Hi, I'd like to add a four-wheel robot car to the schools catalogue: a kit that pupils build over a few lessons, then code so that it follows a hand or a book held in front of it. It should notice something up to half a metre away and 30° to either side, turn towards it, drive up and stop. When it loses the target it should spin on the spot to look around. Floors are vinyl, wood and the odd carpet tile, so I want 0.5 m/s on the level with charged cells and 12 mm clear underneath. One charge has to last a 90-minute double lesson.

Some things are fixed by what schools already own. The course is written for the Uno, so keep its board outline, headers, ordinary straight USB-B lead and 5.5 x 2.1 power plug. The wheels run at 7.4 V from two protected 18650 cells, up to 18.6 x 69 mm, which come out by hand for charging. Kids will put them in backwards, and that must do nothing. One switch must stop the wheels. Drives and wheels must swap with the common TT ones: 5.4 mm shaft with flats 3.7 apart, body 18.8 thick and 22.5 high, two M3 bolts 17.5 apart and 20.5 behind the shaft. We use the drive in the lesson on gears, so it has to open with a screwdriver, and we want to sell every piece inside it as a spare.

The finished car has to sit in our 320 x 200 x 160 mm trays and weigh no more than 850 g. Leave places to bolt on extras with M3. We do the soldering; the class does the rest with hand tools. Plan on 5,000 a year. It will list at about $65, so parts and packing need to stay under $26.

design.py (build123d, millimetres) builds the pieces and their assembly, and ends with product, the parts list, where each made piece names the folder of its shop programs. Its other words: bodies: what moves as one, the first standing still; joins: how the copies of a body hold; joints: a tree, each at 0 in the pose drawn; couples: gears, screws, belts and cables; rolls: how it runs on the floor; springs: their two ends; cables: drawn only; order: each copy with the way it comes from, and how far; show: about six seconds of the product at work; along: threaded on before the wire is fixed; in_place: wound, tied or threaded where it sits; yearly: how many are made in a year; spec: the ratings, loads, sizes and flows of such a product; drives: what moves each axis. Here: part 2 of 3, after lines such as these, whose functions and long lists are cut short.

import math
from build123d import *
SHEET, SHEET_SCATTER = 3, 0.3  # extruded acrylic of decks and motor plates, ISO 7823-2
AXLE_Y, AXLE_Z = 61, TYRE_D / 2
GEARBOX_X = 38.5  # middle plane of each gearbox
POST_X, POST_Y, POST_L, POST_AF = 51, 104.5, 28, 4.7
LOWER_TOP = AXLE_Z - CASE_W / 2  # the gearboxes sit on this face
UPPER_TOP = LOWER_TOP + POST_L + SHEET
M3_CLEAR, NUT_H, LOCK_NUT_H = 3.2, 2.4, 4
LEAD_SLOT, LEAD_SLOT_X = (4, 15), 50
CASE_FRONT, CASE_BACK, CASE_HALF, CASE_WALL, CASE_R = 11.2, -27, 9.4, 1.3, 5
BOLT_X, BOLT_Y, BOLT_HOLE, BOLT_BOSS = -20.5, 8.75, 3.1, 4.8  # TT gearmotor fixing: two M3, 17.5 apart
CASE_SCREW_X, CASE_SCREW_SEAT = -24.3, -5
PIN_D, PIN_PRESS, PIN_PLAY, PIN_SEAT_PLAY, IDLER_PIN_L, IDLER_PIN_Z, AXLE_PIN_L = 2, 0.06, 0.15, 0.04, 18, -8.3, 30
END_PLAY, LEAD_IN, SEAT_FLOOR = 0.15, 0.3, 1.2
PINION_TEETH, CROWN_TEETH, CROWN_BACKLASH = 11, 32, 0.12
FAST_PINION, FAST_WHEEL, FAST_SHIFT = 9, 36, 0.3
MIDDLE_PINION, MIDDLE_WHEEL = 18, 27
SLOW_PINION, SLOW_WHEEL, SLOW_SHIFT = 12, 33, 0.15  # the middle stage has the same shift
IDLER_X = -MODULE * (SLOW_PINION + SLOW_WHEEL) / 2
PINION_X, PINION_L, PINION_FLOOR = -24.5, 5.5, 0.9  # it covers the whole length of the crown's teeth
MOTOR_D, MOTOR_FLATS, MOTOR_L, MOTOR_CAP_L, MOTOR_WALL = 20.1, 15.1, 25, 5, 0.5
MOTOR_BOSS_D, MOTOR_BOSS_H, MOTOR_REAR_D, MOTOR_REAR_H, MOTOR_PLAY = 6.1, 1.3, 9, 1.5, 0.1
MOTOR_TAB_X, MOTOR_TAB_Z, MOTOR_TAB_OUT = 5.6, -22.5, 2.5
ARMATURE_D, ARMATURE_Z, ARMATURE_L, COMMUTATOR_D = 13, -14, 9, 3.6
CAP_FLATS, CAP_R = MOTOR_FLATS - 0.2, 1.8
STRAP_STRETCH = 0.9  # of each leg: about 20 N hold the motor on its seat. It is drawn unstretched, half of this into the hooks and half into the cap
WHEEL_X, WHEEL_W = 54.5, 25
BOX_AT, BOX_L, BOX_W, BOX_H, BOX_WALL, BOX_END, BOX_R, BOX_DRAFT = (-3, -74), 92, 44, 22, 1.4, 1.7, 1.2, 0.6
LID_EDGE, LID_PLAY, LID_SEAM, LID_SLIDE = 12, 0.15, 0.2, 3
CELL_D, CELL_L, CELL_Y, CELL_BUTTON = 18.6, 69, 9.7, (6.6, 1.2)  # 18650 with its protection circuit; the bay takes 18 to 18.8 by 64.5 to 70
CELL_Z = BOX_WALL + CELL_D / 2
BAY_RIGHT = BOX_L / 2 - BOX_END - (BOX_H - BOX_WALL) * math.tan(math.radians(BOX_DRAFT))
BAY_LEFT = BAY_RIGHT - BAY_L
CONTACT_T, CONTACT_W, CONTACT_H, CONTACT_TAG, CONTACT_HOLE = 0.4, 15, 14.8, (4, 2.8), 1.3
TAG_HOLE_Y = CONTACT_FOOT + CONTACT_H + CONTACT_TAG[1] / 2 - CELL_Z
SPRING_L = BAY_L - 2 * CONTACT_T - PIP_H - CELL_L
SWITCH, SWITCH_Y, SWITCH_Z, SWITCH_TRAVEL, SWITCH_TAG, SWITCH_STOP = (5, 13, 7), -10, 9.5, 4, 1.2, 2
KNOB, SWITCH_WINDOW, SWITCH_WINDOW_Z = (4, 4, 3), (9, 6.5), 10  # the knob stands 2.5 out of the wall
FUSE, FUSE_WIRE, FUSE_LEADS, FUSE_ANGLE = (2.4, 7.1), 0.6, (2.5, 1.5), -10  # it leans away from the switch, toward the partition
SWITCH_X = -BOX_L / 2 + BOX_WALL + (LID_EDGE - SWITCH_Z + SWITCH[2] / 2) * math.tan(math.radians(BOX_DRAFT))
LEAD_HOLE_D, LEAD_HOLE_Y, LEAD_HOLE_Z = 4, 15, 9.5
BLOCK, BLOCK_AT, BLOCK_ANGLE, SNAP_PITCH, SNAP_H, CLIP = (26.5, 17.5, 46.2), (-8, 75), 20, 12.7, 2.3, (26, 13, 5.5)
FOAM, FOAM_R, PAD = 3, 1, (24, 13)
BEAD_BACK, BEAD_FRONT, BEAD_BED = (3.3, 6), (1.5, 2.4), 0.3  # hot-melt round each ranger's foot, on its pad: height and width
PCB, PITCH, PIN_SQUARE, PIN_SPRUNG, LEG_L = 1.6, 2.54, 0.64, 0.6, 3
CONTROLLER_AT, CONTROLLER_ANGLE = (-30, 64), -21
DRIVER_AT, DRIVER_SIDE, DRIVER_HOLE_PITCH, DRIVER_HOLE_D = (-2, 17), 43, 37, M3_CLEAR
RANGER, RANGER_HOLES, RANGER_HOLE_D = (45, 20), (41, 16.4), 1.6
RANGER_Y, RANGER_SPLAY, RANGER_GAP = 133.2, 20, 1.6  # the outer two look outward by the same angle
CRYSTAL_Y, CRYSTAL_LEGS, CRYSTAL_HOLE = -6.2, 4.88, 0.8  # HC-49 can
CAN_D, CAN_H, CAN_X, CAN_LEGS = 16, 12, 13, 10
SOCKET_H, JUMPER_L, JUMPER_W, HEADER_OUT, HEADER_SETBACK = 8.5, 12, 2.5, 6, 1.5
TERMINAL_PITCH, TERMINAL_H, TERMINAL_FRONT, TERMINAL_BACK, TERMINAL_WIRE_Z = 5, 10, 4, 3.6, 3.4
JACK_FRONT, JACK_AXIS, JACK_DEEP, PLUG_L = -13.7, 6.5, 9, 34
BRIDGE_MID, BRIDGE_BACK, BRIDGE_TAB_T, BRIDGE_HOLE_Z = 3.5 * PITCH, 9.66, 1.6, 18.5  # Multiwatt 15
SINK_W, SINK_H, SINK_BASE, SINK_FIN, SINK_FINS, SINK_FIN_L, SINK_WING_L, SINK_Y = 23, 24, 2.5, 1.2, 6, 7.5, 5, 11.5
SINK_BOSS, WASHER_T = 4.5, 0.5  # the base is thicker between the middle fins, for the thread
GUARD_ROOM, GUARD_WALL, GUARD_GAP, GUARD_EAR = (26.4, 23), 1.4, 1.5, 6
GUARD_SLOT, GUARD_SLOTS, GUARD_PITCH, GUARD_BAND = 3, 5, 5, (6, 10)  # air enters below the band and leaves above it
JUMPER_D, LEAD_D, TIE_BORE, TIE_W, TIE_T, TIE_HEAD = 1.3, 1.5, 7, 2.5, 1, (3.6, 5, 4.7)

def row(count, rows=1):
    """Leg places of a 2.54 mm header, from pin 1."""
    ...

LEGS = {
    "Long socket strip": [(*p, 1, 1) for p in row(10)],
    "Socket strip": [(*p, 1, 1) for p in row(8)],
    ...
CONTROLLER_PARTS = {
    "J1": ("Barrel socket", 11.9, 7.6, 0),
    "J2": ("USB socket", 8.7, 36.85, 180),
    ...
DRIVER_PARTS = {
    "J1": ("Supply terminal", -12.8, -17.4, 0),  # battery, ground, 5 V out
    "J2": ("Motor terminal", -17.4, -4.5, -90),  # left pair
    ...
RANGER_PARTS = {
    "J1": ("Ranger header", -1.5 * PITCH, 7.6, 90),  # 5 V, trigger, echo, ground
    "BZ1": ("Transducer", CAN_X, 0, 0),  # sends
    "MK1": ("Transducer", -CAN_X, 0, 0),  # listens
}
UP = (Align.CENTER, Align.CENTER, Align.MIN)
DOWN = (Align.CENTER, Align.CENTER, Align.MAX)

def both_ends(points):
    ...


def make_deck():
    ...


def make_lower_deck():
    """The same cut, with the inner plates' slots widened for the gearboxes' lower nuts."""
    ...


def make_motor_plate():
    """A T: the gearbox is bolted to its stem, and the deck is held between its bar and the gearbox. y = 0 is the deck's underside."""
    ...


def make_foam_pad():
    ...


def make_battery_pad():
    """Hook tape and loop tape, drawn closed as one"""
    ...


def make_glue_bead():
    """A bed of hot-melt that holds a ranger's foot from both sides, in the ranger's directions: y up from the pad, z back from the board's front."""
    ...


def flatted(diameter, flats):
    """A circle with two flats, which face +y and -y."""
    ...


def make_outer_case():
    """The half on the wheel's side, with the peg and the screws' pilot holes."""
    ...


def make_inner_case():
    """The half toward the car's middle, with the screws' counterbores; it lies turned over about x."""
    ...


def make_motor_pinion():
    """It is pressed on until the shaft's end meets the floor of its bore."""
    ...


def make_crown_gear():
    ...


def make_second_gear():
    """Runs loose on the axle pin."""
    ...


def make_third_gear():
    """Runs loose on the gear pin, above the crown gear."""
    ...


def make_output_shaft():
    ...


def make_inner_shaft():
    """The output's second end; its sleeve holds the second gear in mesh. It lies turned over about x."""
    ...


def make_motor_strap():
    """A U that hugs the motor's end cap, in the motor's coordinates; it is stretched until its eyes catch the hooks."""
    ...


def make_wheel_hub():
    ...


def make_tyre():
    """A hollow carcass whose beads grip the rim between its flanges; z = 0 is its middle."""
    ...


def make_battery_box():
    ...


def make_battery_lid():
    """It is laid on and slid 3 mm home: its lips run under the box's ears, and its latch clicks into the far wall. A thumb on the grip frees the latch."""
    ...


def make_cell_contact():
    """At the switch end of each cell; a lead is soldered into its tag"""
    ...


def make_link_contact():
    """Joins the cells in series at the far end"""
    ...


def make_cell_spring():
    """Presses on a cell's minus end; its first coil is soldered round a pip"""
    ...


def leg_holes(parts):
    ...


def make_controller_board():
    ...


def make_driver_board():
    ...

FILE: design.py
def make_ranger_board():
    with BuildPart() as board:
        with BuildSketch():
            Rectangle(*RANGER)
            with GridLocations(*RANGER_HOLES, 2, 2):
                Circle(RANGER_HOLE_D / 2, mode=Mode.SUBTRACT)
            with Locations((0, CRYSTAL_Y)), GridLocations(CRYSTAL_LEGS, 0, 2, 1):
                Circle(CRYSTAL_HOLE / 2, mode=Mode.SUBTRACT)
            add(leg_holes(RANGER_PARTS), mode=Mode.SUBTRACT)
        extrude(amount=PCB)
    return board.part


def make_heat_sink():
    """An extrusion along z; the bridge chip's tab lies on y = 0, between two wings."""
    pitch = (SINK_W - SINK_FIN) / (SINK_FINS - 1)
    with BuildPart() as sink:
        with BuildSketch() as section:
            Rectangle(SINK_W, SINK_BASE, align=(Align.CENTER, Align.MIN))
            Rectangle(pitch, SINK_BOSS, align=(Align.CENTER, Align.MIN))
            with GridLocations(pitch, 0, SINK_FINS, 1):
                Rectangle(SINK_FIN, SINK_BASE + SINK_FIN_L, align=(Align.CENTER, Align.MIN))
            with GridLocations(SINK_W - SINK_FIN, 0, 2, 1):
                Rectangle(SINK_FIN, SINK_WING_L, align=(Align.CENTER, Align.MAX))
            fillet(section.vertices(), 0.4)
        extrude(amount=SINK_H)
        with Locations(Location((0, 0, BRIDGE_HOLE_Z), (90, 0, 0))):
            Cylinder(1.5, 2 * SINK_BOSS + 1, mode=Mode.SUBTRACT)  # M3
    return sink.part


def make_sink_guard():
    """A vented hood in the heat sink's coordinates; its two ears are bolted to the driver board."""
    height = SINK_H + GUARD_GAP
    with BuildPart() as guard:
        with BuildSketch():
            RectangleRounded(GUARD_ROOM[0] + 2 * GUARD_WALL, GUARD_ROOM[1] + 2 * GUARD_WALL, BOX_R)
        extrude(amount=height + GUARD_WALL, taper=BOX_DRAFT)
        with BuildSketch(), Locations((0, DRIVER_HOLE_PITCH / 2 - SINK_Y)):
            Rectangle(DRIVER_SIDE, GUARD_EAR)
            with GridLocations(DRIVER_HOLE_PITCH, 0, 2, 1):
                Circle(M3_CLEAR / 2, mode=Mode.SUBTRACT)
        extrude(amount=GUARD_WALL)
        with BuildSketch():
            Rectangle(*GUARD_ROOM)
        extrude(amount=height, taper=BOX_DRAFT, mode=Mode.SUBTRACT)
        for start, depth, draft in ((0, GUARD_BAND[0], BOX_DRAFT), (GUARD_BAND[1], height, -BOX_DRAFT)):
            with BuildSketch(Plane.XY.offset(start)), GridLocations(GUARD_PITCH, 0, GUARD_SLOTS, 1):
                Rectangle(GUARD_SLOT, DRIVER_SIDE)
            extrude(amount=depth, taper=draft, mode=Mode.SUBTRACT)
    return guard.part


# ---------------------------------------------------------------- bought parts

def make_motor_can():
    length = MOTOR_L - MOTOR_CAP_L
    with BuildPart() as can:
        extrude(flatted(MOTOR_D, MOTOR_FLATS), amount=-length)
        fillet(can.faces().sort_by(Axis.Z)[-1].edges(), 0.8)
        with BuildSketch(Plane.XY.offset(-1)):
            add(flatted(MOTOR_D - 2 * MOTOR_WALL, MOTOR_FLATS - 2 * MOTOR_WALL))
        extrude(amount=-length, mode=Mode.SUBTRACT)
        Cylinder(MOTOR_BOSS_D / 2, MOTOR_BOSS_H, align=UP)  # holds the front bush
        Hole(PIN_D / 2 + 0.02)
        with Locations((0, 0, -length)), GridLocations(MOTOR_D - 1, 0, 2, 1):
            Box(2, 3, 1.5, align=UP, mode=Mode.SUBTRACT)  # notches between the folded tabs
    return can.part


def make_motor_magnets():
    with BuildPart() as magnets:
        with BuildSketch(Plane.XY.offset(ARMATURE_Z - 1.5)):
            Circle(MOTOR_D / 2 - MOTOR_WALL)
            Circle(ARMATURE_D / 2 + 0.4, mode=Mode.SUBTRACT)
            Rectangle(MOTOR_D, 11, mode=Mode.INTERSECT)
        extrude(amount=ARMATURE_L + 3)
    return magnets.part


def make_motor_cap():
    with BuildPart() as cap:
        with BuildSketch(Plane.XY.offset(MOTOR_CAP_L - MOTOR_L)):
            add(flatted(MOTOR_D - 0.4, CAP_FLATS))
        extrude(amount=-MOTOR_CAP_L)
        fillet(cap.faces().sort_by(Axis.Z)[0].edges(), CAP_R)
        with BuildSketch(Plane.XY.offset(MOTOR_CAP_L - MOTOR_L)):
            add(flatted(MOTOR_D - 4, MOTOR_FLATS - 3))
        extrude(amount=1.2 - MOTOR_CAP_L, mode=Mode.SUBTRACT)  # brush room
        with Locations((0, 0, -MOTOR_L)):
            Cylinder(MOTOR_REAR_D / 2, MOTOR_REAR_H, align=DOWN)  # holds the rear bush
            with GridLocations(MOTOR_D - 1, 0, 2, 1):
                Box(2, 3, MOTOR_CAP_L, align=UP, mode=Mode.SUBTRACT)
        Hole(PIN_D / 2 + 0.02)
        add(make_motor_brushes(), mode=Mode.SUBTRACT)
    return cap.part


def make_motor_brushes():
    """Two leaf brushes, each ending in a solder tab on the flat side."""
    top, touch = MOTOR_FLATS / 2 + MOTOR_TAB_OUT, COMMUTATOR_D / 2 + 0.02
    with BuildPart() as brushes:
        with BuildSketch(Plane.XY.offset(MOTOR_TAB_Z)):
            Polygon((touch, -2), (touch + 0.3, -2), (touch + 0.3, 1), (MOTOR_TAB_X + 0.15, 3.5), (MOTOR_TAB_X + 0.15, top),
                    (MOTOR_TAB_X - 0.15, top), (MOTOR_TAB_X - 0.15, 3.7), (touch, 1.2), align=None)
            mirror(about=Plane.YZ)
        extrude(amount=1, both=True)
    return brushes.part


def make_motor_armature():
    """Shaft and three-pole laminations."""
    tip, tail = PINION_X + PINION_L - PINION_FLOOR - CASE_BACK, -MOTOR_L - MOTOR_REAR_H - 0.5
    with BuildPart() as armature:
        with BuildSketch(Plane.XY.offset(ARMATURE_Z)):
            Circle(ARMATURE_D / 2)
            Circle(ARMATURE_D / 2 - 0.9, mode=Mode.SUBTRACT)
            with PolarLocations(ARMATURE_D / 2, 3, 60):
                Rectangle(3, 2, mode=Mode.SUBTRACT)
            with PolarLocations(ARMATURE_D / 4 - 0.25, 3):
                Rectangle(ARMATURE_D / 2 - 0.5, 1.8)
            Circle(1.9)
        extrude(amount=ARMATURE_L)
        with Locations((0, 0, tail)):
            Cylinder(PIN_D / 2, tip - tail, align=UP)
        with Locations((0, 0, -1.1)):
            Cylinder(1.7, 1, align=DOWN)  # thrust collar
        chamfer(armature.edges().group_by(Axis.Z)[-1], 0.2)
    return armature.part


def make_motor_windings():
    """Three coils and the commutator."""
    with BuildPart() as windings:
        with Locations((0, 0, ARMATURE_Z + ARMATURE_L / 2)), PolarLocations(3.5, 3):
            Box(2.6, 5.2, ARMATURE_L + 3.6)
        fillet(windings.edges().filter_by(lambda e: abs(e.length - 2.6) < 0.01), 2)
        with Locations((0, 0, 1.3 - MOTOR_L)):
            Cylinder(COMMUTATOR_D / 2, 5.5, align=UP)
        add(make_motor_armature(), mode=Mode.SUBTRACT)
    return windings.part


def pan_screw(d, length, head_d, head_h, point):
    """Cross-recessed pan head screw; the head bears on z = 0."""
    with BuildPart() as screw:
        Cylinder(head_d / 2, head_h, align=UP)
        fillet(screw.edges().sort_by(Axis.Z)[-1], 0.55 * head_h)
        Cylinder(d / 2, length, align=DOWN)
        chamfer(screw.edges().sort_by(Axis.Z)[0], point)
        with Locations((0, 0, head_h)):
            Box(0.55 * head_d, 0.13 * head_d, 0.6 * head_h, align=DOWN, mode=Mode.SUBTRACT)
            Box(0.13 * head_d, 0.55 * head_d, 0.6 * head_h, align=DOWN, mode=Mode.SUBTRACT)
    return screw.part


def make_motor_bolt():
    return pan_screw(3, 30, 5.6, 2.4, 0.35)


def make_post_screw():
    return pan_screw(3, 8, 5.6, 2.4, 0.35)


def make_sink_screw():
    return pan_screw(3, 6, 5.6, 2.4, 0.35)


def make_sink_washer():
    """A wave washer, pressed flat."""
    with BuildPart() as washer:
        Cylinder(3.5, WASHER_T, align=UP)
        Hole(M3_CLEAR / 2)
    return washer.part


def make_case_screw():
    return pan_screw(1.7, 10, 3.2, 1.4, 0.6)


def make_nut():
    with BuildPart() as nut:
        Cylinder(3.2, NUT_H, align=UP)
        chamfer(nut.edges().filter_by(GeomType.CIRCLE), 0.4)
        with BuildSketch():
            RegularPolygon(2.75, 6, major_radius=False)
            Circle(1.5, mode=Mode.SUBTRACT)
        extrude(amount=NUT_H, mode=Mode.INTERSECT)
    return nut.part


def make_lock_nut():
    with BuildPart() as nut:
        add(make_nut())
        with Locations((0, 0, NUT_H)):
            Cylinder(2.6, LOCK_NUT_H - NUT_H, align=UP)  # crown with the nylon ring
        fillet(nut.edges().sort_by(Axis.Z)[-1], 0.4)
        Cylinder(1.5, LOCK_NUT_H, align=UP, mode=Mode.SUBTRACT)
    return nut.part


def make_post():
    with BuildPart() as post:
        with BuildSketch():
            RegularPolygon(POST_AF / 2, 6, major_radius=False)
        extrude(amount=POST_L)
        Cylinder(1.5, 6, align=DOWN)  # M3 stud
        chamfer(post.edges().sort_by(Axis.Z)[0], 0.3)
        with Locations((0, 0, POST_L)):
            Hole(1.5, 7)  # M3
    return post.part


def dowel(length, point):
    with BuildPart() as pin:
        Cylinder(PIN_D / 2, length, align=UP)
        chamfer(pin.edges().filter_by(GeomType.CIRCLE), point)
    return pin.part


def make_gear_pin():
    return dowel(IDLER_PIN_L, 0.2)


def make_axle_pin():
    """Keeps the two shaft ends in line, and reaches on into the wheel's boss"""
    return dowel(AXLE_PIN_L, LEAD_IN)


def make_cell():
    with BuildPart() as cell:
        Cylinder(CELL_D / 2, CELL_L - CELL_BUTTON[1], align=UP)
        chamfer(cell.edges().filter_by(GeomType.CIRCLE), 0.4)
        Cylinder(CELL_BUTTON[0] / 2, CELL_L, align=UP)  # plus
    return cell.part


def make_switch_body():
    """Its face lies on x = 0 and looks toward -x; the knob slides along y."""
    with BuildPart() as body:
        Box(*SWITCH, align=(Align.MIN, Align.CENTER, Align.CENTER))
        Box(4, KNOB[1] + SWITCH_TRAVEL, KNOB[2] + 0.1, mode=Mode.SUBTRACT)
        with Locations((SWITCH[0], 0, 0)), GridLocations(0, SWITCH_TRAVEL, 1, 3):
            Box(SWITCH_TAG, 0.4, 1.5, align=(Align.MIN, Align.CENTER, Align.CENTER))  # solder tags
    return body.part


def make_switch_knob():
    with BuildPart() as knob:
        with Locations((-KNOB[0], SWITCH_TRAVEL / 2, 0)):
            Box(KNOB[0] + 1.95, *KNOB[1:], align=(Align.MIN, Align.CENTER, Align.CENTER))
            with GridLocations(0, 1.2, 1, 3):
                Box(0.6, 0.5, KNOB[2], mode=Mode.SUBTRACT)  # finger grip
    return knob.part


def make_fuse():
    """z along it; its end at z = 0 is soldered to a tag of the switch."""
    with BuildPart() as fuse:
        Cylinder(FUSE_WIRE / 2, FUSE[1] + sum(FUSE_LEADS), align=UP)
        with Locations((0, 0, FUSE_LEADS[0])):
            Cylinder(FUSE[0] / 2, FUSE[1], align=UP)
    return fuse.part


def make_nine_volt_block():
    with BuildPart() as block:
        Box(*BLOCK, align=UP)
        fillet(block.edges().filter_by(Axis.Z), 2.2)
        chamfer(block.faces().filter_by(Axis.Z).edges(), 0.5)
        with Locations((0, 0, BLOCK[2])), GridLocations(SNAP_PITCH, 0, 2, 1):
            Cylinder(3.5, SNAP_H, align=UP)  # snaps
    return block.part


def make_battery_clip():
    with BuildPart() as clip:
        with BuildSketch():
            SlotOverall(*CLIP[:2])
        extrude(amount=CLIP[2])
        fillet(clip.faces().sort_by(Axis.Z)[-1].edges(), 1.8)
        with GridLocations(SNAP_PITCH, 0, 2, 1):
            Cylinder(3.5, SNAP_H + 0.2, align=UP, mode=Mode.SUBTRACT)
    return clip.part


def make_barrel_plug():
    """5.5 x 2.1 plug along z; the sleeve points to -z."""
    with BuildPart() as plug:
        with BuildSketch(Plane.XZ):
            Polygon((1.05, -JACK_DEEP), (2.75, -JACK_DEEP), (2.75, 0), (4.6, 0), (4.6, 17), (3.8, 21), (2.4, PLUG_L), (0, PLUG_L), (0, 0), (1.05, 0), align=None)
            with Locations((4.3, 27)), GridLocations(0, 3.2, 1, 3):
                Rectangle(4.4, 1.2, mode=Mode.SUBTRACT)  # grooves of the strain relief
        revolve(axis=Axis.Z)
    return plug.part


def legs(piece, size, top=0):
    """The square legs of a soldered part, from below the board up to top."""
    with BuildPart() as pins:
        with Locations(*[(x, y, -LEG_L) for x, y, *_ in LEGS[piece]]):
            Box(size, size, LEG_L + top, align=UP)
    return pins.part


def socket_strip(piece):
    count = len(LEGS[piece])
    with BuildPart() as strip:
        with Locations((0, -(count - 1) * PITCH / 2)):
            Box(JUMPER_W, count * PITCH, SOCKET_H, align=UP)
        with Locations(*[(x, y, SOCKET_H) for x, y in row(count)]):
            Box(PIN_SPRUNG, PIN_SQUARE, HEADER_OUT + 0.5, align=DOWN, mode=Mode.SUBTRACT)  # between the contact springs
            Box(1.3, 1.3, 0.6, align=DOWN, mode=Mode.SUBTRACT)
        add(legs(piece, 0.5))
    return strip.part


def make_long_socket_strip():
    return socket_strip("Long socket strip")


def make_socket_strip():
    return socket_strip("Socket strip")


def make_short_socket_strip():
    return socket_strip("Short socket strip")


def straight_header(piece):
    with BuildPart() as header:
        with Locations(*[(x, y) for x, y, *_ in LEGS[piece]]):
            Box(PITCH, PITCH, PITCH, align=UP)
        add(legs(piece, PIN_SQUARE, PITCH + HEADER_OUT))
    return header.part


def make_programming_header():
    return straight_header("Programming header")


def make_driver_header():
    return straight_header("Driver header")


def make_ranger_header():
    """Angled: the pins point along +x."""
    with BuildPart() as header:
        add(legs("Ranger header", PIN_SQUARE, PITCH / 2 + PIN_SQUARE / 2))
        with Locations(*[(x, y, PITCH / 2) for x, y in row(4)]):
            Box(HEADER_SETBACK + PITCH + HEADER_OUT, PIN_SQUARE, PIN_SQUARE, align=(Align.MIN, Align.CENTER, Align.CENTER))
            with Locations((HEADER_SETBACK + PITCH / 2, 0, 0)):
                Box(PITCH, PITCH, PITCH)
    return header.part


def jumper_housing():
    with BuildPart() as housing:
        Box(JUMPER_W, JUMPER_W, JUMPER_L, align=UP)
        chamfer(housing.edges().filter_by(Axis.Z), 0.2)
        with Locations((JUMPER_W / 2, 0, JUMPER_L / 2)):
            Box(0.6, 1.4, 3, mode=Mode.SUBTRACT)  # window of the latch
    return housing.part


def make_jumper_plug():
    with BuildPart() as plug:
        add(jumper_housing())
        Box(PIN_SQUARE, PIN_SQUARE, HEADER_OUT, align=DOWN)
    return plug.part


def make_jumper_socket():
    with BuildPart() as socket:
        add(jumper_housing())
        Box(PIN_SPRUNG, PIN_SQUARE, HEADER_OUT + 0.5, align=UP, mode=Mode.SUBTRACT)  # between the contact springs
    return socket.part


def make_usb_socket():
    """USB type B, open toward +x."""
    with BuildPart() as socket:
        with Locations((6.8, -1.25)):
            Box(16.4, 12, 10.9, align=UP)
        with BuildSketch(Plane.YZ.offset(15)) as mouth:
            with Locations((-1.25, 5.5)):
                Rectangle(8.5, 7.8)
                chamfer(mouth.vertices().group_by(Axis.Y)[-1], 1.5)
                Rectangle(5.6, 3.2, mode=Mode.SUBTRACT)
        extrude(amount=-9, mode=Mode.SUBTRACT)
        add(legs("USB socket", 0.5))
    return socket.part


def make_barrel_socket():
    """For a 5.5 x 2.1 plug, open toward -x."""
    with BuildPart() as socket:
        with BuildSketch(Plane.YZ.offset(JACK_FRONT)):
            Rectangle(9, 11, align=(Align.CENTER, Align.MIN))
        extrude(amount=3.5)
        with BuildSketch(Plane.YZ.offset(JACK_FRONT)):
            Rectangle(9, JACK_AXIS, align=(Align.CENTER, Align.MIN))
            with Locations((0, JACK_AXIS)):
                Circle(4)
        extrude(amount=14.4)
        with BuildSketch(Plane.YZ.offset(JACK_FRONT)), Locations((0, JACK_AXIS)):
            Circle(2.73)  # its leaf grips the sleeve
            Circle(1, mode=Mode.SUBTRACT)
        extrude(amount=JACK_DEEP + 0.5, mode=Mode.SUBTRACT)
        add(legs("Barrel socket", 0.6, 3))
    return socket.part


def terminal_housing(piece):
    """Screw terminal, 5 mm pitch; the wires enter from -y."""
    poles = len(LEGS[piece])
    with BuildPart() as housing:
        with BuildSketch(Plane.YZ.offset(-TERMINAL_PITCH / 2)):
            Polygon((-TERMINAL_FRONT, 0), (TERMINAL_BACK, 0), (TERMINAL_BACK, 6.4), (TERMINAL_BACK - 0.6, TERMINAL_H), (1.2 - TERMINAL_FRONT, TERMINAL_H), (-TERMINAL_FRONT, 6.4), align=None)
        extrude(amount=poles * TERMINAL_PITCH)
        with Locations(*[(x, y) for x, y, *_ in LEGS[piece]]):
            with Locations((0, -TERMINAL_FRONT, 1)):
                Box(4, TERMINAL_FRONT + 2.4, 5.4, align=(Align.CENTER, Align.MIN, Align.MIN), mode=Mode.SUBTRACT)
            with Locations((0, 0, TERMINAL_H)):
                Hole(1.9, 4)
        add(legs(piece, 0.8, 1), mode=Mode.SUBTRACT)
    return housing.part


def make_motor_terminal():
    return terminal_housing("Motor terminal")


def make_supply_terminal():
    return terminal_housing("Supply terminal")


def make_terminal_clamp():
    """Cage, screw and leg of one pole."""
    with BuildPart() as clamp:
        with Locations((0, 0, 1)):
            Box(4, 4.8, 5.4, align=UP)
            Box(0.8, 0.8, LEG_L + 1, align=DOWN)
        with Locations((0, -1, TERMINAL_WIRE_Z)):
            Box(3.4, 5, 3.6, mode=Mode.SUBTRACT)
        with Locations((0, 0, 6.4)):
            Cylinder(1.75, 2.4, align=UP)
        with Locations((0, 0, 8.8)):
            Box(4, 0.6, 1.4, mode=Mode.SUBTRACT)
    return clamp.part


def make_bridge_chip_body():
    """The L298N's moulded body, in front of its tab."""
    with BuildPart() as chip:
        with Locations((BRIDGE_MID, BRIDGE_BACK - BRIDGE_TAB_T, 4)):
            Box(19.6, 3.1, 10.7, align=(Align.CENTER, Align.MAX, Align.MIN))
        add(make_bridge_chip(), mode=Mode.SUBTRACT)
    return chip.part


def make_bridge_chip():
    """Its tab and fifteen legs."""
    with BuildPart() as metal:
        with Locations((BRIDGE_MID, BRIDGE_BACK, 4)):
            Box(19.6, BRIDGE_TAB_T, 17.5, align=(Align.CENTER, Align.MAX, Align.MIN))
        with Locations(Location((BRIDGE_MID, BRIDGE_BACK, BRIDGE_HOLE_Z), (90, 0, 0))):
            Cylinder(1.9, 2 * BRIDGE_TAB_T, mode=Mode.SUBTRACT)
        add(legs("Bridge chip", 0.6, 3))
        for x, y, *_ in LEGS["Bridge chip"]:
            with BuildSketch(Plane.YZ.offset(x)):
                Polygon((y - 0.3, 3), (y - 0.3, 2.5), (7, 2.5), (7, 4.5), (6.5, 4.5), (6.5, 3), align=None)
            extrude(amount=0.3, both=True)
    return metal.part


def make_transducer():
    """40 kHz can; it stands on the board's underside and looks toward -z."""
    with BuildPart() as can:
        Cylinder(CAN_D / 2, CAN_H, align=DOWN)
        fillet(can.edges().sort_by(Axis.Z)[0], 0.7)
        add(make_transducer_mesh(), mode=Mode.SUBTRACT)
        with Locations((0, 0, -CAN_H)):
            Cylinder(CAN_D / 2 - 1.6, 1, align=UP, mode=Mode.SUBTRACT)
        with Locations(*[(x, y) for x, y, *_ in LEGS["Transducer"]]):
            Cylinder(0.4, PCB + 1, align=UP)
    return can.part


def make_transducer_mesh():
    with BuildPart() as mesh:
        with Locations((0, 0, 0.5 - CAN_H)):
            Cylinder(CAN_D / 2 - 1.6, 0.5, align=UP)
    return mesh.part


def closed_tie(bore):
    """Drawn closed round a bundle along z, its tail cut flush."""
    with BuildPart() as tie:
        Cylinder(bore / 2 + TIE_T, TIE_W)
        with Locations((bore / 2, 0, 0)):
            Box(*TIE_HEAD, align=(Align.MIN, Align.CENTER, Align.CENTER))
        with Locations((bore / 2 + TIE_T + 0.2, 0, 0)):
            Box(TIE_T + 0.4, TIE_HEAD[1], TIE_W + 0.2, align=(Align.MIN, Align.CENTER, Align.CENTER), mode=Mode.SUBTRACT)  # the pawl's slot, drawn empty
        Hole(bore / 2)
    return tie.part


def make_cable_tie():
    return closed_tie(TIE_BORE)


def make_lead_tie():
    """Round both battery leads, inside the box: it takes a pull off their solder joints"""
    return closed_tie(2 * LEAD_D + 0.1)


# ---------------------------------------------------------------- places

# Each drive: its side (+1 right), its end (+1 front) and the angle at which its wheel stands
DRIVES = {"front left": (-1, 1, 6), "front right": (1, 1, 58), "rear left": (-1, -1, 13), "rear right": (1, -1, 30)}
GEARBOXES = [Plane((side * GEARBOX_X, end * AXLE_Y, AXLE_Z), x_dir=(0, end, 0), z_dir=(side, 0, 0)).location for side, end, _ in DRIVES.values()]
SLOW_RATIO, MIDDLE_RATIO, FAST_RATIO, CROWN_RATIO = SLOW_WHEEL / SLOW_PINION, MIDDLE_WHEEL / MIDDLE_PINION, FAST_WHEEL / FAST_PINION, CROWN_TEETH / PINION_TEETH
GEARING = SLOW_RATIO * MIDDLE_RATIO * FAST_RATIO * CROWN_RATIO
TURNED_OVER = Rot(180, 0, 0)
MOTOR_SEAT = Plane((CASE_BACK, 0, 0), x_dir=(0, 1, 0), z_dir=(1, 0, 0)).location


def in_gearboxes(place=Location(), ratio=0, phase=0):
    """A place in each of the four gearboxes, turned with that wheel by ratio."""
    return [box * place * Rot(0, 0, phase + ratio * angle) for box, (*_, angle) in zip(GEARBOXES, DRIVES.values())]


def on_board(board, parts, piece):
    """The places of a soldered piece on a board."""
    return [board * Pos(x, y, PCB) * Rot(0, 0, angle) for name, x, y, angle in parts.values() if name == piece]


def at_pin(board, parts, reference, number):
    piece, x, y, angle = parts[reference]
    return board * Pos(x, y, PCB) * Rot(0, 0, angle) * Pos(*LEGS[piece][number - 1][:2])


OUTPUTS = in_gearboxes(ratio=1)
MOTORS = in_gearboxes(MOTOR_SEAT)
ROTORS = in_gearboxes(MOTOR_SEAT, GEARING, 90)
HUBS = [place * Pos(0, 0, WHEEL_X - GEARBOX_X) for place in OUTPUTS]
TYRES = [hub * Pos(0, 0, WHEEL_W / 2) * (TURNED_OVER if side < 0 else Location()) for hub, (side, *_) in zip(HUBS, DRIVES.values())]
PLATES = [Plane((side * (GEARBOX_X + face * (CASE_HALF + SHEET / 2)) - SHEET / 2, end * (AXLE_Y + BOLT_X), LOWER_TOP - SHEET), x_dir=(0, 1, 0), z_dir=(1, 0, 0)).location
          for side, end, _ in DRIVES.values() for face in (-1, 1)]
BOLTS = [box * Pos(BOLT_X, y, 0) for box in GEARBOXES for y in (BOLT_Y, -BOLT_Y)]
POSTS = [Pos(x, y, LOWER_TOP) for x, y in both_ends([(POST_X, POST_Y)])]

CONTROLLER = Pos(*CONTROLLER_AT, UPPER_TOP + FOAM) * Rot(0, 0, CONTROLLER_ANGLE)
DRIVER = Pos(*DRIVER_AT, UPPER_TOP + FOAM)
HINGE = (RANGER[0] + RANGER_GAP) / 2  # from a ranger's middle to where it meets the next
RANGERS = [Pos(side * HINGE, RANGER_Y, UPPER_TOP + FOAM + BEAD_BED + RANGER[1] / 2) * Rot(0, 0, -side * RANGER_SPLAY) * Pos(side * HINGE, 0, 0) * Rot(90, 0, 0) for side in (-1, 0, 1)]
CANS = [place * Pos(0, 0, -PCB) for ranger in RANGERS for place in on_board(ranger, RANGER_PARTS, "Transducer")]
BRIDGE = on_board(DRIVER, DRIVER_PARTS, "Bridge chip")[0]
POLES = [at_pin(DRIVER, DRIVER_PARTS, reference, k + 1) for reference in ("J1", "J2", "J3") for k in range(len(LEGS[DRIVER_PARTS[reference][0]]))]
SINK = DRIVER * Pos(0, SINK_Y, PCB)
SINK_SEAT = SINK * Pos(0, -BRIDGE_TAB_T, BRIDGE_HOLE_Z) * Rot(90, 0, 0)
GUARD_HOLES = [DRIVER * Pos(side * DRIVER_HOLE_PITCH / 2, DRIVER_HOLE_PITCH / 2, 0) for side in (-1, 1)]
SINK_SCREWS = [SINK_SEAT * Pos(0, 0, WASHER_T), *[hole * TURNED_OVER for hole in GUARD_HOLES]]  # the last two hold the guard, from below
NUTS = [*[post * Pos(0, 0, -SHEET - NUT_H) for post in POSTS], *[hole * Pos(0, 0, PCB + GUARD_WALL) for hole in GUARD_HOLES]]
PLUG = at_pin(CONTROLLER, CONTROLLER_PARTS, "J1", 1) * Pos(JACK_FRONT, 0, JACK_AXIS) * Rot(0, -90, 0)

BOX = Pos(*BOX_AT, UPPER_TOP + FOAM)
SWITCH_SEAT = BOX * Pos(SWITCH_X, SWITCH_Y, SWITCH_Z)
FUSE_SEAT = SWITCH_SEAT * Pos(SWITCH[0] + SWITCH_TAG + FUSE_WIRE / 2, SWITCH_TRAVEL, -0.4) * Rot(0, 0, FUSE_ANGLE) * Rot(-90, 0, 0)
CONTACTS = [BOX * Plane((BAY_LEFT, y, CELL_Z), x_dir=(0, 1, 0), z_dir=(1, 0, 0)).location for y in (-CELL_Y, CELL_Y)]  # plus, minus
LINK = BOX * Plane((BAY_RIGHT, 0, CELL_Z), x_dir=(0, -1, 0), z_dir=(-1, 0, 0)).location
SPRINGS = [LINK * Pos(CELL_Y, 0, CONTACT_T), CONTACTS[1] * Pos(0, 0, CONTACT_T)]
CELLS = [spring * Pos(0, 0, SPRING_L) for spring in SPRINGS]
BLOCK_SEAT = Pos(*BLOCK_AT, LOWER_TOP + FOAM) * Rot(0, 0, BLOCK_ANGLE)
NINE_VOLT = BLOCK_SEAT * Pos(0, 0, BLOCK[1] / 2) * Rot(-90, 0, 0)
PADS = [seat * Pos(x, y, -FOAM) * Rot(0, 0, turn) for seat, spots in (
    (DRIVER, [(0, -8, 0), (0, 15, 0)]),
    (CONTROLLER, [(12, 20, 0), (27, 41, 0), (48, 12, 0), (52, 41, 0)]),
    (BOX, [(-35, -4, 90), (35, -4, 90)])) for x, y, turn in spots]
BEADS = [ranger * Pos(0, -RANGER[1] / 2 - BEAD_BED, 0) for ranger in RANGERS]
PADS += [bead * Pos(0, -FOAM, PAD[1] / 2 - BEAD_FRONT[1] - 0.1) * Rot(-90, 0, 0) for bead in BEADS]  # they bridge the deck's slots
LEAD_TIE = BOX * Plane((-BOX_L / 2 + BOX_WALL + 0.2 + TIE_HEAD[2] / 2, LEAD_HOLE_Y, LEAD_HOLE_Z), x_dir=(0, 0, 1), z_dir=(-1, 0, 0)).location
TIES = [Plane((-7, 88, 118), x_dir=(0, 0, 1), z_dir=(0, -1, 0)).location, Plane((-1, 31, 108), x_dir=(1, 0, 0), z_dir=(0, -4, -3)).location]

# ---------------------------------------------------------------- wiring

RED, BLACK, WHITE, GREY, BROWN, PURPLE, YELLOW, ORANGE = (
    "#d2232a plastic", "black plastic", "white plastic", "#b4b4b8 plastic", "#7d564a plastic", "#5a3cc0 plastic", "#e6cd28 plastic", "#ee8842 plastic")
JUMPER_PLUGS, JUMPER_SOCKETS, PLUGGED, CABLES = [], [], [], []


def cable(diameter, colour, *stations):
    """A wire through stations (point, heading); one without a heading follows its neighbours."""
    points = [Vector(point) for point, _ in stations]
    headings = [Vector(way) if way is not None else (points[k + 1] - points[k]).normalized() + (points[k] - points[k - 1]).normalized() for k, (_, way) in enumerate(stations)]
    CABLES.append({"d": diameter, "finish": colour,
                   "through": [["chassis", [round(v, 2) for v in point], [round(v, 3) for v in way.normalized()]] for point, way in zip(points, headings)]})


def station(place, point, way):
    """A point and a heading, given in the coordinates of a place."""
    at = (place * Pos(*point)).position
    return at, (place * Pos(*point) * Pos(*way)).position - at


def via(*points):
    return [(point, None) for point in points]


def backward(stations):
    return [(point, way if way is None else -Vector(way)) for point, way in stations[::-1]]


def jumper_end(place, ends, piece, host):
    """Seats a jumper's housing on its host and gives the wire's way out of it."""
    ends.append(place)
    PLUGGED.append([f"{piece}-{len(ends)}", host, "press"])
    return [station(place, (0, 0, JUMPER_L), (0, 0, 1))]


CONTROLLER_PINS = {
    "GND1": ("Socket strip-1", "J3", 6), "GND2": ("Socket strip-1", "J3", 7), "GND3": ("Long socket strip-1", "J5", 4),
    **{f"A{n}": ("Short socket strip-1", "J4", n + 1) for n in range(6)},
    **{f"D{n}": ("Socket strip-2", "J6", 8 - n) for n in range(8)},
    **{f"D{n}": ("Long socket strip-1", "J5", 18 - n) for n in range(8, 14)},
}

def controller_pin(name):
    host, reference, number = CONTROLLER_PINS[name]
    return jumper_end(at_pin(CONTROLLER, CONTROLLER_PARTS, reference, number) * Pos(0, 0, SOCKET_H), JUMPER_PLUGS, "Jumper plug", host)


def driver_pin(number):
    return jumper_end(at_pin(DRIVER, DRIVER_PARTS, "J4", number) * Pos(0, 0, PITCH) * Rot(0, 0, 180), JUMPER_SOCKETS, "Jumper socket", "Driver header-1")


def ranger_pin(ranger, number):
    place = at_pin(RANGERS[ranger], RANGER_PARTS, "J1", number) * Pos(HEADER_SETBACK + PITCH, 0, PITCH / 2) * Rot(0, 90, 0) * Rot(0, 0, 180)
    return jumper_end(place, JUMPER_SOCKETS, "Jumper socket", f"Ranger header-{ranger + 1}")


def into_terminal(reference, pole, across, up):
    """A wire's end in a screw terminal of the driver, beside the others that share the pole."""
    return [station(at_pin(DRIVER, DRIVER_PARTS, reference, pole), (across, y, TERMINAL_WIRE_Z + up), (0, 1, 0)) for y in (-TERMINAL_FRONT - 0.5, 1.4)]


def bundle(column, layer):
    """One wire's way from the front tie to the rear one; the wires lie side by side in layers."""
    across, up = (column + layer % 2 / 2) * (JUMPER_D + 0.1), layer * (JUMPER_D + 0.1) * math.sqrt(3) / 2
    front, rear = ([station(tie, (*place, along), (0, 0, 1)) for along in (-TIE_W, 2 * TIE_W)] for tie, place in zip(TIES, ((up, across), (across, up))))
    return [*front, ((-6 + 1.3 * across, 58, 119 + 1.3 * up), (0.05, -1, -0.12)), *rear]


def down_to_supply(pole, across, up, behind):
    """From above, round behind the driver and into its supply terminal."""
    (mouth, way), end = into_terminal("J1", pole, across, up)
    return [(mouth + (0, -behind + 1, 19), (-0.15, -0.45, -1)), (mouth + (0, -behind, 6), (0, 0.1, -1)), (mouth, way), end]


def round_to(pin, swing):
    """From the rear tie, round over the heat sink and down to a pin of the controller."""
    (top, way), = end = controller_pin(pin)
    return [((swing - 4, 21 - swing / 2, 96 - swing / 3), (0.55, 0, -0.85)), ((swing + 4, 30 - swing / 2, 88.5 + swing / 4), (0.3, 1, 0.1)),
            (top + (-2, -6, 8), (0.4, 1, -0.1)), *backward(end)]


# Supply rails
#   Motor rail: two protected 18650 cells in series, 7.4 V, 3 A at stall (3.4 A when full), all in AWG 22; through the box switch, which stops the drives,
#     and a 5 A fuse to the driver's supply terminal. A cell that lies the wrong way round makes no contact.
#   Logic rail: 9 V block, 60 mA; through the barrel plug, which is pulled after use, to the controller's 5 V regulator.
#   Ranger rail: 5 V from the driver's 78M05, 45 mA; three red jumpers from its supply terminal. A brown jumper joins the grounds.
# Motors: both left ones on bridge A (left terminal), both right ones on bridge B (right terminal), 2 A a bridge, a red and a white lead each.
#   The controller drives ENA from D6, IN1 to IN4 from D2, D3, D5 and D4, and ENB from D10. There are no brakes or encoders.

# Controller to driver
for pin, number, colour, lane in (("D6", 1, RED, (0, -2)), ("D2", 2, BROWN, (1, -2)), ("D3", 3, BLACK, (0, -1)), ("D5", 4, WHITE, (1, -1)), ("D4", 5, GREY, (2, 0)), ("D10", 6, PURPLE, (1, 1))):
    start, end = controller_pin(pin), driver_pin(number)
    top = start[0][0]
    cable(JUMPER_D, colour, *start, ((0.6 * top.X - 1, 102 + top.X / 12, 106 - top.X / 10 + lane[1]), (-top.X / 28 - 0.1, 0, 1)), *bundle(*lane),
          (end[0][0] + (-1.5, 5, 14), (0.15, -0.55, -1)), *backward(end))

# Rangers: the arch that each one's wires make on their way to the front tie
LEFT, MIDDLE, RIGHT = range(3)
ARCHES = {LEFT: (-30, 111, 104), MIDDLE: (0, 120, 107), RIGHT: (27, 112, 108)}


def from_ranger(ranger, number, lift=0):
    start = ranger_pin(ranger, number)
    return [*start, *via(Vector(ARCHES[ranger]) + (start[0][0] - RANGERS[ranger].position).project_to_plane(Plane.XY) * 0.5 + (0, 0, lift))]


cable(JUMPER_D, RED, *from_ranger(LEFT, 1), *bundle(-2, 0), *down_to_supply(3, -0.8, -0.8, 6))
cable(JUMPER_D, RED, *from_ranger(MIDDLE, 1, 2), *bundle(-1, 0), *down_to_supply(3, 0, 0.8, 7.5))
cable(JUMPER_D, RED, *from_ranger(RIGHT, 1, -2), *bundle(0, 0), *down_to_supply(3, 0.8, -0.8, 9))
cable(JUMPER_D, BLACK, *from_ranger(RIGHT, 4, 13), *bundle(-1, 2), *down_to_supply(2, 0.8, 0.9, 6))
cable(JUMPER_D, PURPLE, *from_ranger(RIGHT, 2, 1), *bundle(0, 1), *round_to("A2", 6))
cable(JUMPER_D, GREY, *from_ranger(RIGHT, 3, 3), *bundle(0, 2), *round_to("A3", 8))
cable(JUMPER_D, YELLOW, *from_ranger(LEFT, 2, 1), *bundle(-1, -1), *round_to("A0", 2))
cable(JUMPER_D, ORANGE, *from_ranger(LEFT, 3, 2), *bundle(-2, -1), *round_to("A1", 4))
cable(JUMPER_D, WHITE, *from_ranger(LEFT, 4, 4), *bundle(-1, 1), *round_to("GND2", 0))
for number, pin, colour, height in ((3, "D12", YELLOW, 112), (2, "D13", ORANGE, 116), (4, "GND3", BROWN, 99)):
    start, end = ranger_pin(MIDDLE, number), controller_pin(pin)
    cable(JUMPER_D, colour, *start, (((start[0][0].X + end[0][0].X) / 2 - 4, 114, height), (0, -1, 0)), (end[0][0] + (-2, -2, (height - 80) / 2), (0.1, 0.1, -1)), *backward(end))
cable(JUMPER_D, BROWN, *controller_pin("GND1"), *via((6, 55, 92)), ((-7, 42, 104), (-0.2, -0.3, 1)), ((-10, 45, 126), (0, -0.2, 1)), ((-6, 36, 134), (0.3, -1, 0)), ((-4, 27, 124), (-0.1, -0.1, -1)),
      *via((-8, 14, 98)), *down_to_supply(2, -0.8, 0.9, 7.5))

# Motor leads: from the tabs, in a slack loop between the side tabs, up through the slot and over to the terminal
for motor, (side, end, _) in zip(MOTORS, DRIVES.values()):
    for tab in (1, -1):
        start = station(motor, (tab * MOTOR_TAB_X, MOTOR_FLATS / 2 + MOTOR_TAB_OUT, MOTOR_TAB_Z), (0, 1, 0))
        high = start[0].Z > AXLE_Z
        plus = high == (end > 0)  # front and rear motors face opposite ways
        slot_y, reach = -end * (1.2 + 2.6 * high), 74 + 6 * plus + 3 * high
        ending = into_terminal("J3" if side > 0 else "J2", 1 + (not plus), 0.85 * end, 0)
        cable(LEAD_D, RED if plus else WHITE, start, *via((side * 64, end * (15 + 5 * high), start[0].Z - 1)), ((side * reach, end * (3 - 7 * high), 30 + 5 * high), (0, -end, 0.3)),
              ((side * 62, slot_y - end * (7 + 3 * high), 36 + 5 * high), (-side, end * 0.25, 0.25)), ((side * LEAD_SLOT_X, slot_y, UPPER_TOP - SHEET / 2), (-side * 0.25, 0, 1)),
              ((side * 38, (slot_y + ending[0][0].Y) / 2 + 3, 64 + end + 2 * high), (-side, 0.5, 0.1)), *ending)


def contact_tag(number):
    return station(CONTACTS[number], (0, TAG_HOLE_Y, 0), (0, 0, -1))


def out_of_box(above):
    """Through the tie and the end wall, forward under the lid's way and clear of the tyre, then up. One lead lies above the other."""
    beside, height = -BOX_L / 2 - 3, LEAD_HOLE_Z + above
    through = [station(BOX, (x, LEAD_HOLE_Y, height), (-1, 0, 0)) for x in (-BOX_L / 2 + BOX_WALL + TIE_HEAD[2] + 0.2, -BOX_L / 2 + BOX_WALL)]
    forward = [station(BOX, (beside, y, height), (0, 1, 0)) for y in (LEAD_HOLE_Y + 4.5, BOX_W / 2)]
    return [*through, *forward, station(BOX, (beside, BOX_W / 2 + 5.5 - above, LID_EDGE + 4), (0, 0, 1))]


def switch_tag(offset_y):
    return station(SWITCH_SEAT, (SWITCH[0] + SWITCH_TAG, offset_y, 0), (1, 0, 0))[0]


# Battery box: plus to the switch, and the two leads
cable(LEAD_D, RED, contact_tag(0), (switch_tag(0) + (LEAD_D / 2, 0, 0), (0, 0, -1)))
cable(LEAD_D, RED, station(FUSE_SEAT, (0, 0, FUSE[1] + sum(FUSE_LEADS)), (0, 0, 1)), station(BOX, (-35.3, LEAD_HOLE_Y - 5, LEAD_HOLE_Z - 0.8), (0, 1, 0)), *out_of_box(-0.8),
      *via((-53, -46, 97), (-28, -46, 117), (-3, -33, 108)), *down_to_supply(1, 0, 0, 9))
cable(LEAD_D, BLACK, (contact_tag(1)[0], (-1, 0.5, -0.4)), *out_of_box(0.8), *via((-49, -47, 90), (-22, -47, 104), (5, -39, 93)), ((4, -23, 70), (-0.5, 0.6, -0.6)),
      *into_terminal("J1", 2, 0, -0.8))

# 9 V twin lead: from the clip, round the nose and into the barrel plug
for colour, apart in ((RED, 0.7), (BLACK, -0.7)):
    cable(JUMPER_D, colour, station(NINE_VOLT, (-CLIP[0] / 2, apart, BLOCK[2] + 2.5), (-1, 0, 0.4)), *via((-52, 127 + apart, 35 - apart), (-68 - apart, 128 + apart, 43), (-77 - apart, 111, 57), (-73 - apart, 93, 65)),
          station(PLUG, (0, apart, PLUG_L), (0, 0, -1)))

if __name__ == "__main__":
    deck, plate, post, nut, lock_nut = make_deck(), make_motor_plate(), make_post(), make_nut(), make_lock_nut()
    motor_bolt, post_screw, case_screw, sink_screw = make_motor_bolt(), make_post_screw(), make_case_screw(), make_sink_screw()
    inner_case, outer_case, strap = make_inner_case(), make_outer_case(), make_motor_strap()
    pinion, crown_gear, second_gear, third_gear = make_motor_pinion(), make_crown_gear(), make_second_gear(), make_third_gear()
    output_shaft, inner_shaft, gear_pin, axle_pin = make_output_shaft(), make_inner_shaft(), make_gear_pin(), make_axle_pin()
    can, magnets, cap, brushes = make_motor_can(), make_motor_magnets(), make_motor_cap(), make_motor_brushes()
    armature, windings, hub, tyre = make_motor_armature(), make_motor_windings(), make_wheel_hub(), make_tyre()
    ranger_board, ranger_header, transducer, mesh = make_ranger_board(), make_ranger_header(), make_transducer(), make_transducer_mesh()
    socket_strip_8, terminal, clamp = make_socket_strip(), make_motor_terminal(), make_terminal_clamp()
    contact, spring, cell, pad, bead = make_cell_contact(), make_cell_spring(), make_cell(), make_foam_pad(), make_glue_bead()
    jumper_plug, jumper_socket, tie = make_jumper_plug(), make_jumper_socket(), make_cable_tie()
    assembly = Compound(children=[
        Pos(0, 0, LOWER_TOP - SHEET) * make_lower_deck(),  # Lower deck-1
        Pos(0, 0, UPPER_TOP - SHEET) * deck,  # Upper deck-1
        *[place * plate for place in PLATES],  # Motor plate
        *[place * post for place in POSTS],  # Post
        *[place * Pos(0, 0, POST_L + SHEET) * post_screw for place in POSTS],  # Post screw
        *[place * Pos(0, 0, CASE_HALF + SHEET) * motor_bolt for place in BOLTS],  # Motor bolt
        *[place * Pos(0, 0, -CASE_HALF - SHEET) * TURNED_OVER * Rot(0, 0, 90) * lock_nut for place in BOLTS],  # Lock nut
        *[place * nut for place in NUTS],  # Nut
        *[place * inner_case for place in in_gearboxes(TURNED_OVER)],  # Inner case
        *[place * outer_case for place in GEARBOXES],  # Outer case
        *[box * Pos(CASE_SCREW_X, y, CASE_SCREW_SEAT) * TURNED_OVER * case_screw for box in GEARBOXES for y in (BOLT_Y, -BOLT_Y)],  # Case screw
        *[place * gear_pin for place in in_gearboxes(Pos(IDLER_X, 0, IDLER_PIN_Z))],  # Gear pin
        *[place * crown_gear for place in in_gearboxes(Pos(IDLER_X, 0, 0), -GEARING / CROWN_RATIO, 180)],  # Crown gear
        *[place * second_gear for place in in_gearboxes(ratio=SLOW_RATIO * MIDDLE_RATIO)],  # Second gear
        *[place * third_gear for place in in_gearboxes(Pos(IDLER_X, 0, 0), -SLOW_RATIO, 180)],  # Third gear
        *[place * output_shaft for place in OUTPUTS],  # Output shaft
        *[place * TURNED_OVER * inner_shaft for place in OUTPUTS],  # Inner shaft
        *[place * Pos(0, 0, -AXLE_PIN_L / 2) * axle_pin for place in OUTPUTS],  # Axle pin
        *[place * can for place in MOTORS],  # Motor can
        *[place * magnets for place in MOTORS],  # Motor magnets
        *[place * cap for place in MOTORS],  # Motor cap
        *[place * brushes for place in MOTORS],  # Motor brushes
        *[place * armature for place in ROTORS],  # Motor armature
        *[place * windings for place in ROTORS],  # Motor windings
        *[place * Pos(0, 0, PINION_X - CASE_BACK) * pinion for place in ROTORS],  # Motor pinion
        *[place * Pos(0, 0, STRAP_STRETCH / 2) * strap for place in MOTORS],  # Motor strap
        *[place * hub for place in HUBS],  # Wheel hub
        *[place * tyre for place in TYRES],  # Tyre
        *[place * pad for place in PADS],  # Foam pad
        *[place * bead for place in BEADS],  # Glue bead
        BLOCK_SEAT * Pos(0, BLOCK[2] - PAD[1], -FOAM) * make_battery_pad(),  # Battery pad-1
        CONTROLLER * make_controller_board(),  # Controller board-1
        at_pin(CONTROLLER, CONTROLLER_PARTS, "J1", 1) * make_barrel_socket(),  # Barrel socket-1
        at_pin(CONTROLLER, CONTROLLER_PARTS, "J2", 1) * make_usb_socket(),  # USB socket-1
        *[place * socket_strip_8 for place in on_board(CONTROLLER, CONTROLLER_PARTS, "Socket strip")],  # Socket strip
        at_pin(CONTROLLER, CONTROLLER_PARTS, "J4", 1) * make_short_socket_strip(),  # Short socket strip-1
        at_pin(CONTROLLER, CONTROLLER_PARTS, "J5", 1) * make_long_socket_strip(),  # Long socket strip-1
        at_pin(CONTROLLER, CONTROLLER_PARTS, "J7", 1) * make_programming_header(),  # Programming header-1
        DRIVER * make_driver_board(),  # Driver board-1
        at_pin(DRIVER, DRIVER_PARTS, "J1", 1) * make_supply_terminal(),  # Supply terminal-1
        *[place * terminal for place in on_board(DRIVER, DRIVER_PARTS, "Motor terminal")],  # Motor terminal
        *[place * clamp for place in POLES],  # Terminal clamp
        at_pin(DRIVER, DRIVER_PARTS, "J4", 1) * make_driver_header(),  # Driver header-1
        BRIDGE * make_bridge_chip_body(),  # Bridge chip body-1
        BRIDGE * make_bridge_chip(),  # Bridge chip-1
        SINK * make_heat_sink(),  # Heat sink-1
        SINK_SEAT * make_sink_washer(),  # Sink washer-1
        *[place * sink_screw for place in SINK_SCREWS],  # Sink screw
        SINK * make_sink_guard(),  # Sink guard-1
        *[place * ranger_board for place in RANGERS],  # Ranger board
        *[at_pin(place, RANGER_PARTS, "J1", 1) * ranger_header for place in RANGERS],  # Ranger header
        *[place * transducer for place in CANS],  # Transducer
        *[place * mesh for place in CANS],  # Transducer mesh
        BOX * make_battery_box(),  # Battery box-1
        BOX * make_battery_lid(),  # Battery lid-1
        *[place * contact for place in CONTACTS],  # Cell contact
        LINK * make_link_contact(),  # Link contact-1
        *[place * spring for place in SPRINGS],  # Cell spring
        *[place * cell for place in CELLS],  # Cell
        SWITCH_SEAT * make_switch_body(),  # Switch body-1
        SWITCH_SEAT * make_switch_knob(),  # Switch knob-1
        FUSE_SEAT * make_fuse(),  # Fuse-1
        NINE_VOLT * make_nine_volt_block(),  # Nine volt block-1
        NINE_VOLT * Pos(0, 0, BLOCK[2]) * make_battery_clip(),  # Battery clip-1
        PLUG * make_barrel_plug(),  # Barrel plug-1
        *[place * jumper_plug for place in JUMPER_PLUGS],  # Jumper plug
        *[place * jumper_socket for place in JUMPER_SOCKETS],  # Jumper socket
        *[place * tie for place in TIES],  # Cable tie
        LEAD_TIE * make_lead_tie(),  # Lead tie-1
    ])

# ---------------------------------------------------------------- product

MOTOR_RPM, MOTOR_RUNNING, MOTOR_STALLED = 9600, 0.0007, 0.0036  # free speed and N m, at 6 V
EFFICIENCY = 0.5  # four plastic stages on plain bearings
# A bridge drops 1.4 V and 1.15 V an ampere, so each of its two 6 ohm motors stalls at 0.72 of its 1 A.
PACK_VOLTS, BRIDGE_VOLTS, BRIDGE_OHMS, MOTOR_OHMS = 7.4, 1.4, 1.15, 6
STALL_AMPS = (PACK_VOLTS - BRIDGE_VOLTS) / (MOTOR_OHMS + 2 * BRIDGE_OHMS)
MOTOR = f"small brushed DC motor 130, 6 V, {MOTOR_RPM} rpm, 1 A and {MOTOR_STALLED} N m at stall, knurled shaft"
POWER_SWITCH = "slide switch SPDT 13 x 7, 5 A 30 V DC, 4 mm travel, lever 4, with detent"
BRIDGE_CHIP = "dual H-bridge L298N, Multiwatt 15, 46 V, 2 A a bridge"
CAN = "ultrasonic transducer 16 mm, 40 kHz"
NINE_VOLT_SET = "6F22 block, 9 V 0.35 Ah, zinc carbon, with vinyl snap clip"
TERMINAL = "screw terminal KF301, 5 mm pitch, 300 V 10 A"
CASE_YELLOW, TERMINAL_BLUE = "#ecd920 plastic", "#1f72c0 plastic"
MASKED = "#c9a266 plastic"  # acrylic whose brown masking paper stays on
NUMBERS = range(1, len(DRIVES) + 1)


def made(folder, material, finish, **more):
    return {"folder": folder, "material": material, "finish": finish, **more}


def bought(name, material, finish, grams, **more):
    return {"bought": name, "material": material, "finish": finish, "grams": grams, **more}


def copies(piece, *numbers):
    return [f"{piece}-{n}" for n in numbers]


def put(names, way=None, travel=40):
    return {"put": names, "from": [round(v, 6) for v in way], "travel": travel} if way is not None else {"put": names}


def heading(place, way):
    return station(place, (0, 0, 0), way)[1]


ABOVE, BELOW = (0, 0, 1), (0, 0, -1)
bodies, joints, couples, drives = {"chassis": [], "switch": ["Switch knob-1"]}, [], [], []
joins, sub_assemblies, mounting, wheels_on = [], [], [], []
for n, (name, (side, end, _)), box in zip(NUMBERS, DRIVES.items(), GEARBOXES):
    def one(piece):
        return f"{piece}-{n}"

    pair, out, inward = (2 * n - 1, 2 * n), (side, 0, 0), (-side, 0, 0)
    axle, idler = list(box.position), list((box * Pos(IDLER_X, 0, 0)).position)
    train = [  # from the wheel back to the motor: joint, its copies, a point of its axis, its axis, its turns for one of the joint before
        (f"{name} wheel", ["Output shaft", "Inner shaft", "Axle pin", "Wheel hub", "Tyre"], axle, [-1, 0, 0], None),
        (f"{name} third gear", ["Third gear"], idler, [-1, 0, 0], -SLOW_RATIO),
        (f"{name} second gear", ["Second gear"], axle, [-1, 0, 0], -MIDDLE_RATIO),
        (f"{name} crown gear", ["Crown gear"], idler, [-1, 0, 0], -FAST_RATIO),
        (f"{name} rotor", ["Motor pinion", "Motor armature", "Motor windings"], axle, [0, side * end, 0], CROWN_RATIO),
    ]
    for (joint, pieces, at, axis, ratio), before in zip(train, [None, *train]):
        bodies[joint] = [one(piece) for piece in pieces]
        joints.append({"name": joint, "type": "hinge", "on": "chassis", "moves": joint, "at": at, "axis": axis})
        if before:
            couples.append({"follows": joint, "drive": before[0], "ratio": ratio, "between": [one(pieces[0]), one(before[1][0])]})
    drives.append({"joint": f"{name} wheel", "by": [one("Motor can"), one("Motor armature")], "rated": round(MOTOR_RUNNING * GEARING * EFFICIENCY, 4),
                   "peak": round(MOTOR_STALLED * STALL_AMPS * GEARING * EFFICIENCY, 4), "speed": round(6 * MOTOR_RPM / GEARING), "brake": False})
    joins += [[one("Motor pinion"), one("Motor armature"), "press"], [one("Wheel hub"), one("Output shaft"), "press"],
              [one("Axle pin"), one("Output shaft"), "press"], [one("Axle pin"), one("Inner shaft"), "press"],  # they carry no torque, and the collars keep both ends in
              [one("Tyre"), one("Wheel hub"), "clamp"],
              [one("Motor strap"), one("Outer case"), "snap"], [one("Motor strap"), one("Inner case"), "snap"]]
    sub_assemblies += [
        {"group": f"{name} motor", "steps": [
            put([one(f"Motor {piece}") for piece in ("can", "magnets", "cap", "brushes", "armature", "windings")]), put([one("Motor pinion")], (0, end, 0), 10)]},
        {"group": f"{name} gearmotor", "steps": [
            put([one("Inner case")]),
            *[put([one(piece)], out) for piece in ("Gear pin", "Inner shaft", "Axle pin", "Crown gear", "Second gear", "Third gear", "Output shaft")],
            put([f"@{name} motor"], out), put([one("Outer case")], out), put(copies("Case screw", *pair), inward, 20), put([one("Motor strap")], (0, -end, 0), 30)]},
        {"group": f"{name} wheel", "steps": [put([one("Wheel hub")]), put([one("Tyre")], inward, 35)]},
    ]
    lower, upper = sorted(pair, key=lambda k: BOLTS[k - 1].position.Z)
    mounting += [put(copies("Motor plate", pair[0]), BELOW), put([f"@{name} gearmotor"], ABOVE), put(copies("Motor plate", pair[1]), out),
                 put([f"Lock nut-{upper}"], inward, 10), put([f"Lock nut-{lower}"], BELOW, 15), put(copies("Motor bolt", *pair), out)]
    wheels_on.append(put([f"@{name} wheel"], out))

CONTROLLER_FITTINGS = ["Barrel socket-1", "USB socket-1", "Socket strip-1", "Socket strip-2", "Short socket strip-1", "Long socket strip-1", "Programming header-1"]
joins += [[fitting, "Controller board-1", "solder"] for fitting in CONTROLLER_FITTINGS]
joins += [[fitting, "Driver board-1", "solder"] for fitting in (*copies("Terminal clamp", *range(1, len(POLES) + 1)), "Driver header-1", "Bridge chip-1")]
for n, ranger in enumerate(RANGERS, 1):
    cans = 2 * n - 1, 2 * n
    joins += [[fitting, f"Ranger board-{n}", "solder"] for fitting in (f"Ranger header-{n}", *copies("Transducer", *cans))]
    joins += [[f"Glue bead-{n}", held, "glue"] for held in (f"Foam pad-{len(PADS) - len(RANGERS) + n}", f"Ranger board-{n}")]
    sub_assemblies.append({"group": f"ranger {n}", "steps": [
        put([f"Ranger board-{n}"]), put([f"Ranger header-{n}"], heading(ranger, ABOVE), 10),
        *[put([f"Transducer-{k}", f"Transducer mesh-{k}"], heading(ranger, BELOW), 10) for k in cans]]})
for n, held in enumerate(["Driver board-1"] * 2 + ["Controller board-1"] * 4 + ["Battery box-1"] * 2, 1):
    joins.append([f"Foam pad-{n}", held, "glue"])
joins += [[f"Foam pad-{n}", "Upper deck-1", "glue"] for n in range(1, len(PADS) + 1)]
# The tape's two halves are stuck on, and part at their hooks when the block is changed
joins += [["Battery pad-1", held, "glue"] for held in ("Lower deck-1", "Nine volt block-1")]
joins += [["Switch body-1", "Battery box-1", "glue"], ["Fuse-1", "Switch body-1", "solder"], ["Battery lid-1", "Battery box-1", "snap"]]
joins += [[contact, "Battery box-1", "press"] for contact in ("Cell contact-1", "Cell contact-2", "Link contact-1")]
joins += [["Cell spring-1", "Link contact-1", "solder"], ["Cell spring-2", "Cell contact-2", "solder"]]
# Plugs are held by their sockets' contact springs and pull out by hand
joins += [["Barrel plug-1", "Barrel socket-1", "press"], *PLUGGED]
# 0 is on; the far end is off
joints.append({"name": "power switch", "type": "slide", "on": "chassis", "moves": "switch", "at": list(SWITCH_SEAT.position), "axis": [0, -1, 0], "range": [0, SWITCH_TRAVEL],
               "holds_by": ["Switch knob-1", "Switch body-1"]})

product = {
    "name": "Four-wheel object-following robot car",
    "yearly": 5000,
    "pieces": {
        "Lower deck": made("lower_deck", "acrylic", MASKED),
        "Upper deck": made("deck", "acrylic", "clear"),
        "Motor plate": made("motor_plate", "acrylic", MASKED),
        "Inner case": made("inner_case", "ABS", CASE_YELLOW),
        "Outer case": made("outer_case", "ABS", CASE_YELLOW),
        "Motor pinion": made("motor_pinion", "acetal (POM)", WHITE),
        "Crown gear": made("crown_gear", "PA6", WHITE),
        "Second gear": made("second_gear", "acetal (POM)", WHITE),
        "Third gear": made("third_gear", "PA6", WHITE),
        "Output shaft": made("output_shaft", "acetal (POM)", WHITE),
        "Inner shaft": made("inner_shaft", "acetal (POM)", WHITE),
        "Motor strap": made("motor_strap", "TPU", "#d2d4d8 plastic", flexible=True),
        "Wheel hub": made("wheel_hub", "ABS", CASE_YELLOW),
        "Tyre": made("tyre", "TPE", "black rubber"),
        "Battery box": made("battery_box", "ABS", "#25282b plastic"),
        "Battery lid": made("battery_lid", "ABS", "#25282b plastic"),
        "Cell contact": made("cell_contact", "steel DC01", "nickel"),
        "Link contact": made("link_contact", "steel DC01", "nickel"),
        "Cell spring": made("cell_spring", "spring steel", "nickel"),
        "Controller board": made("controller_board", "FR4", "#1c3a8c plastic"),
        "Driver board": made("driver_board", "FR4", "#d2232a plastic"),
        "Ranger board": made("ranger_board", "FR4", "#16508a plastic"),
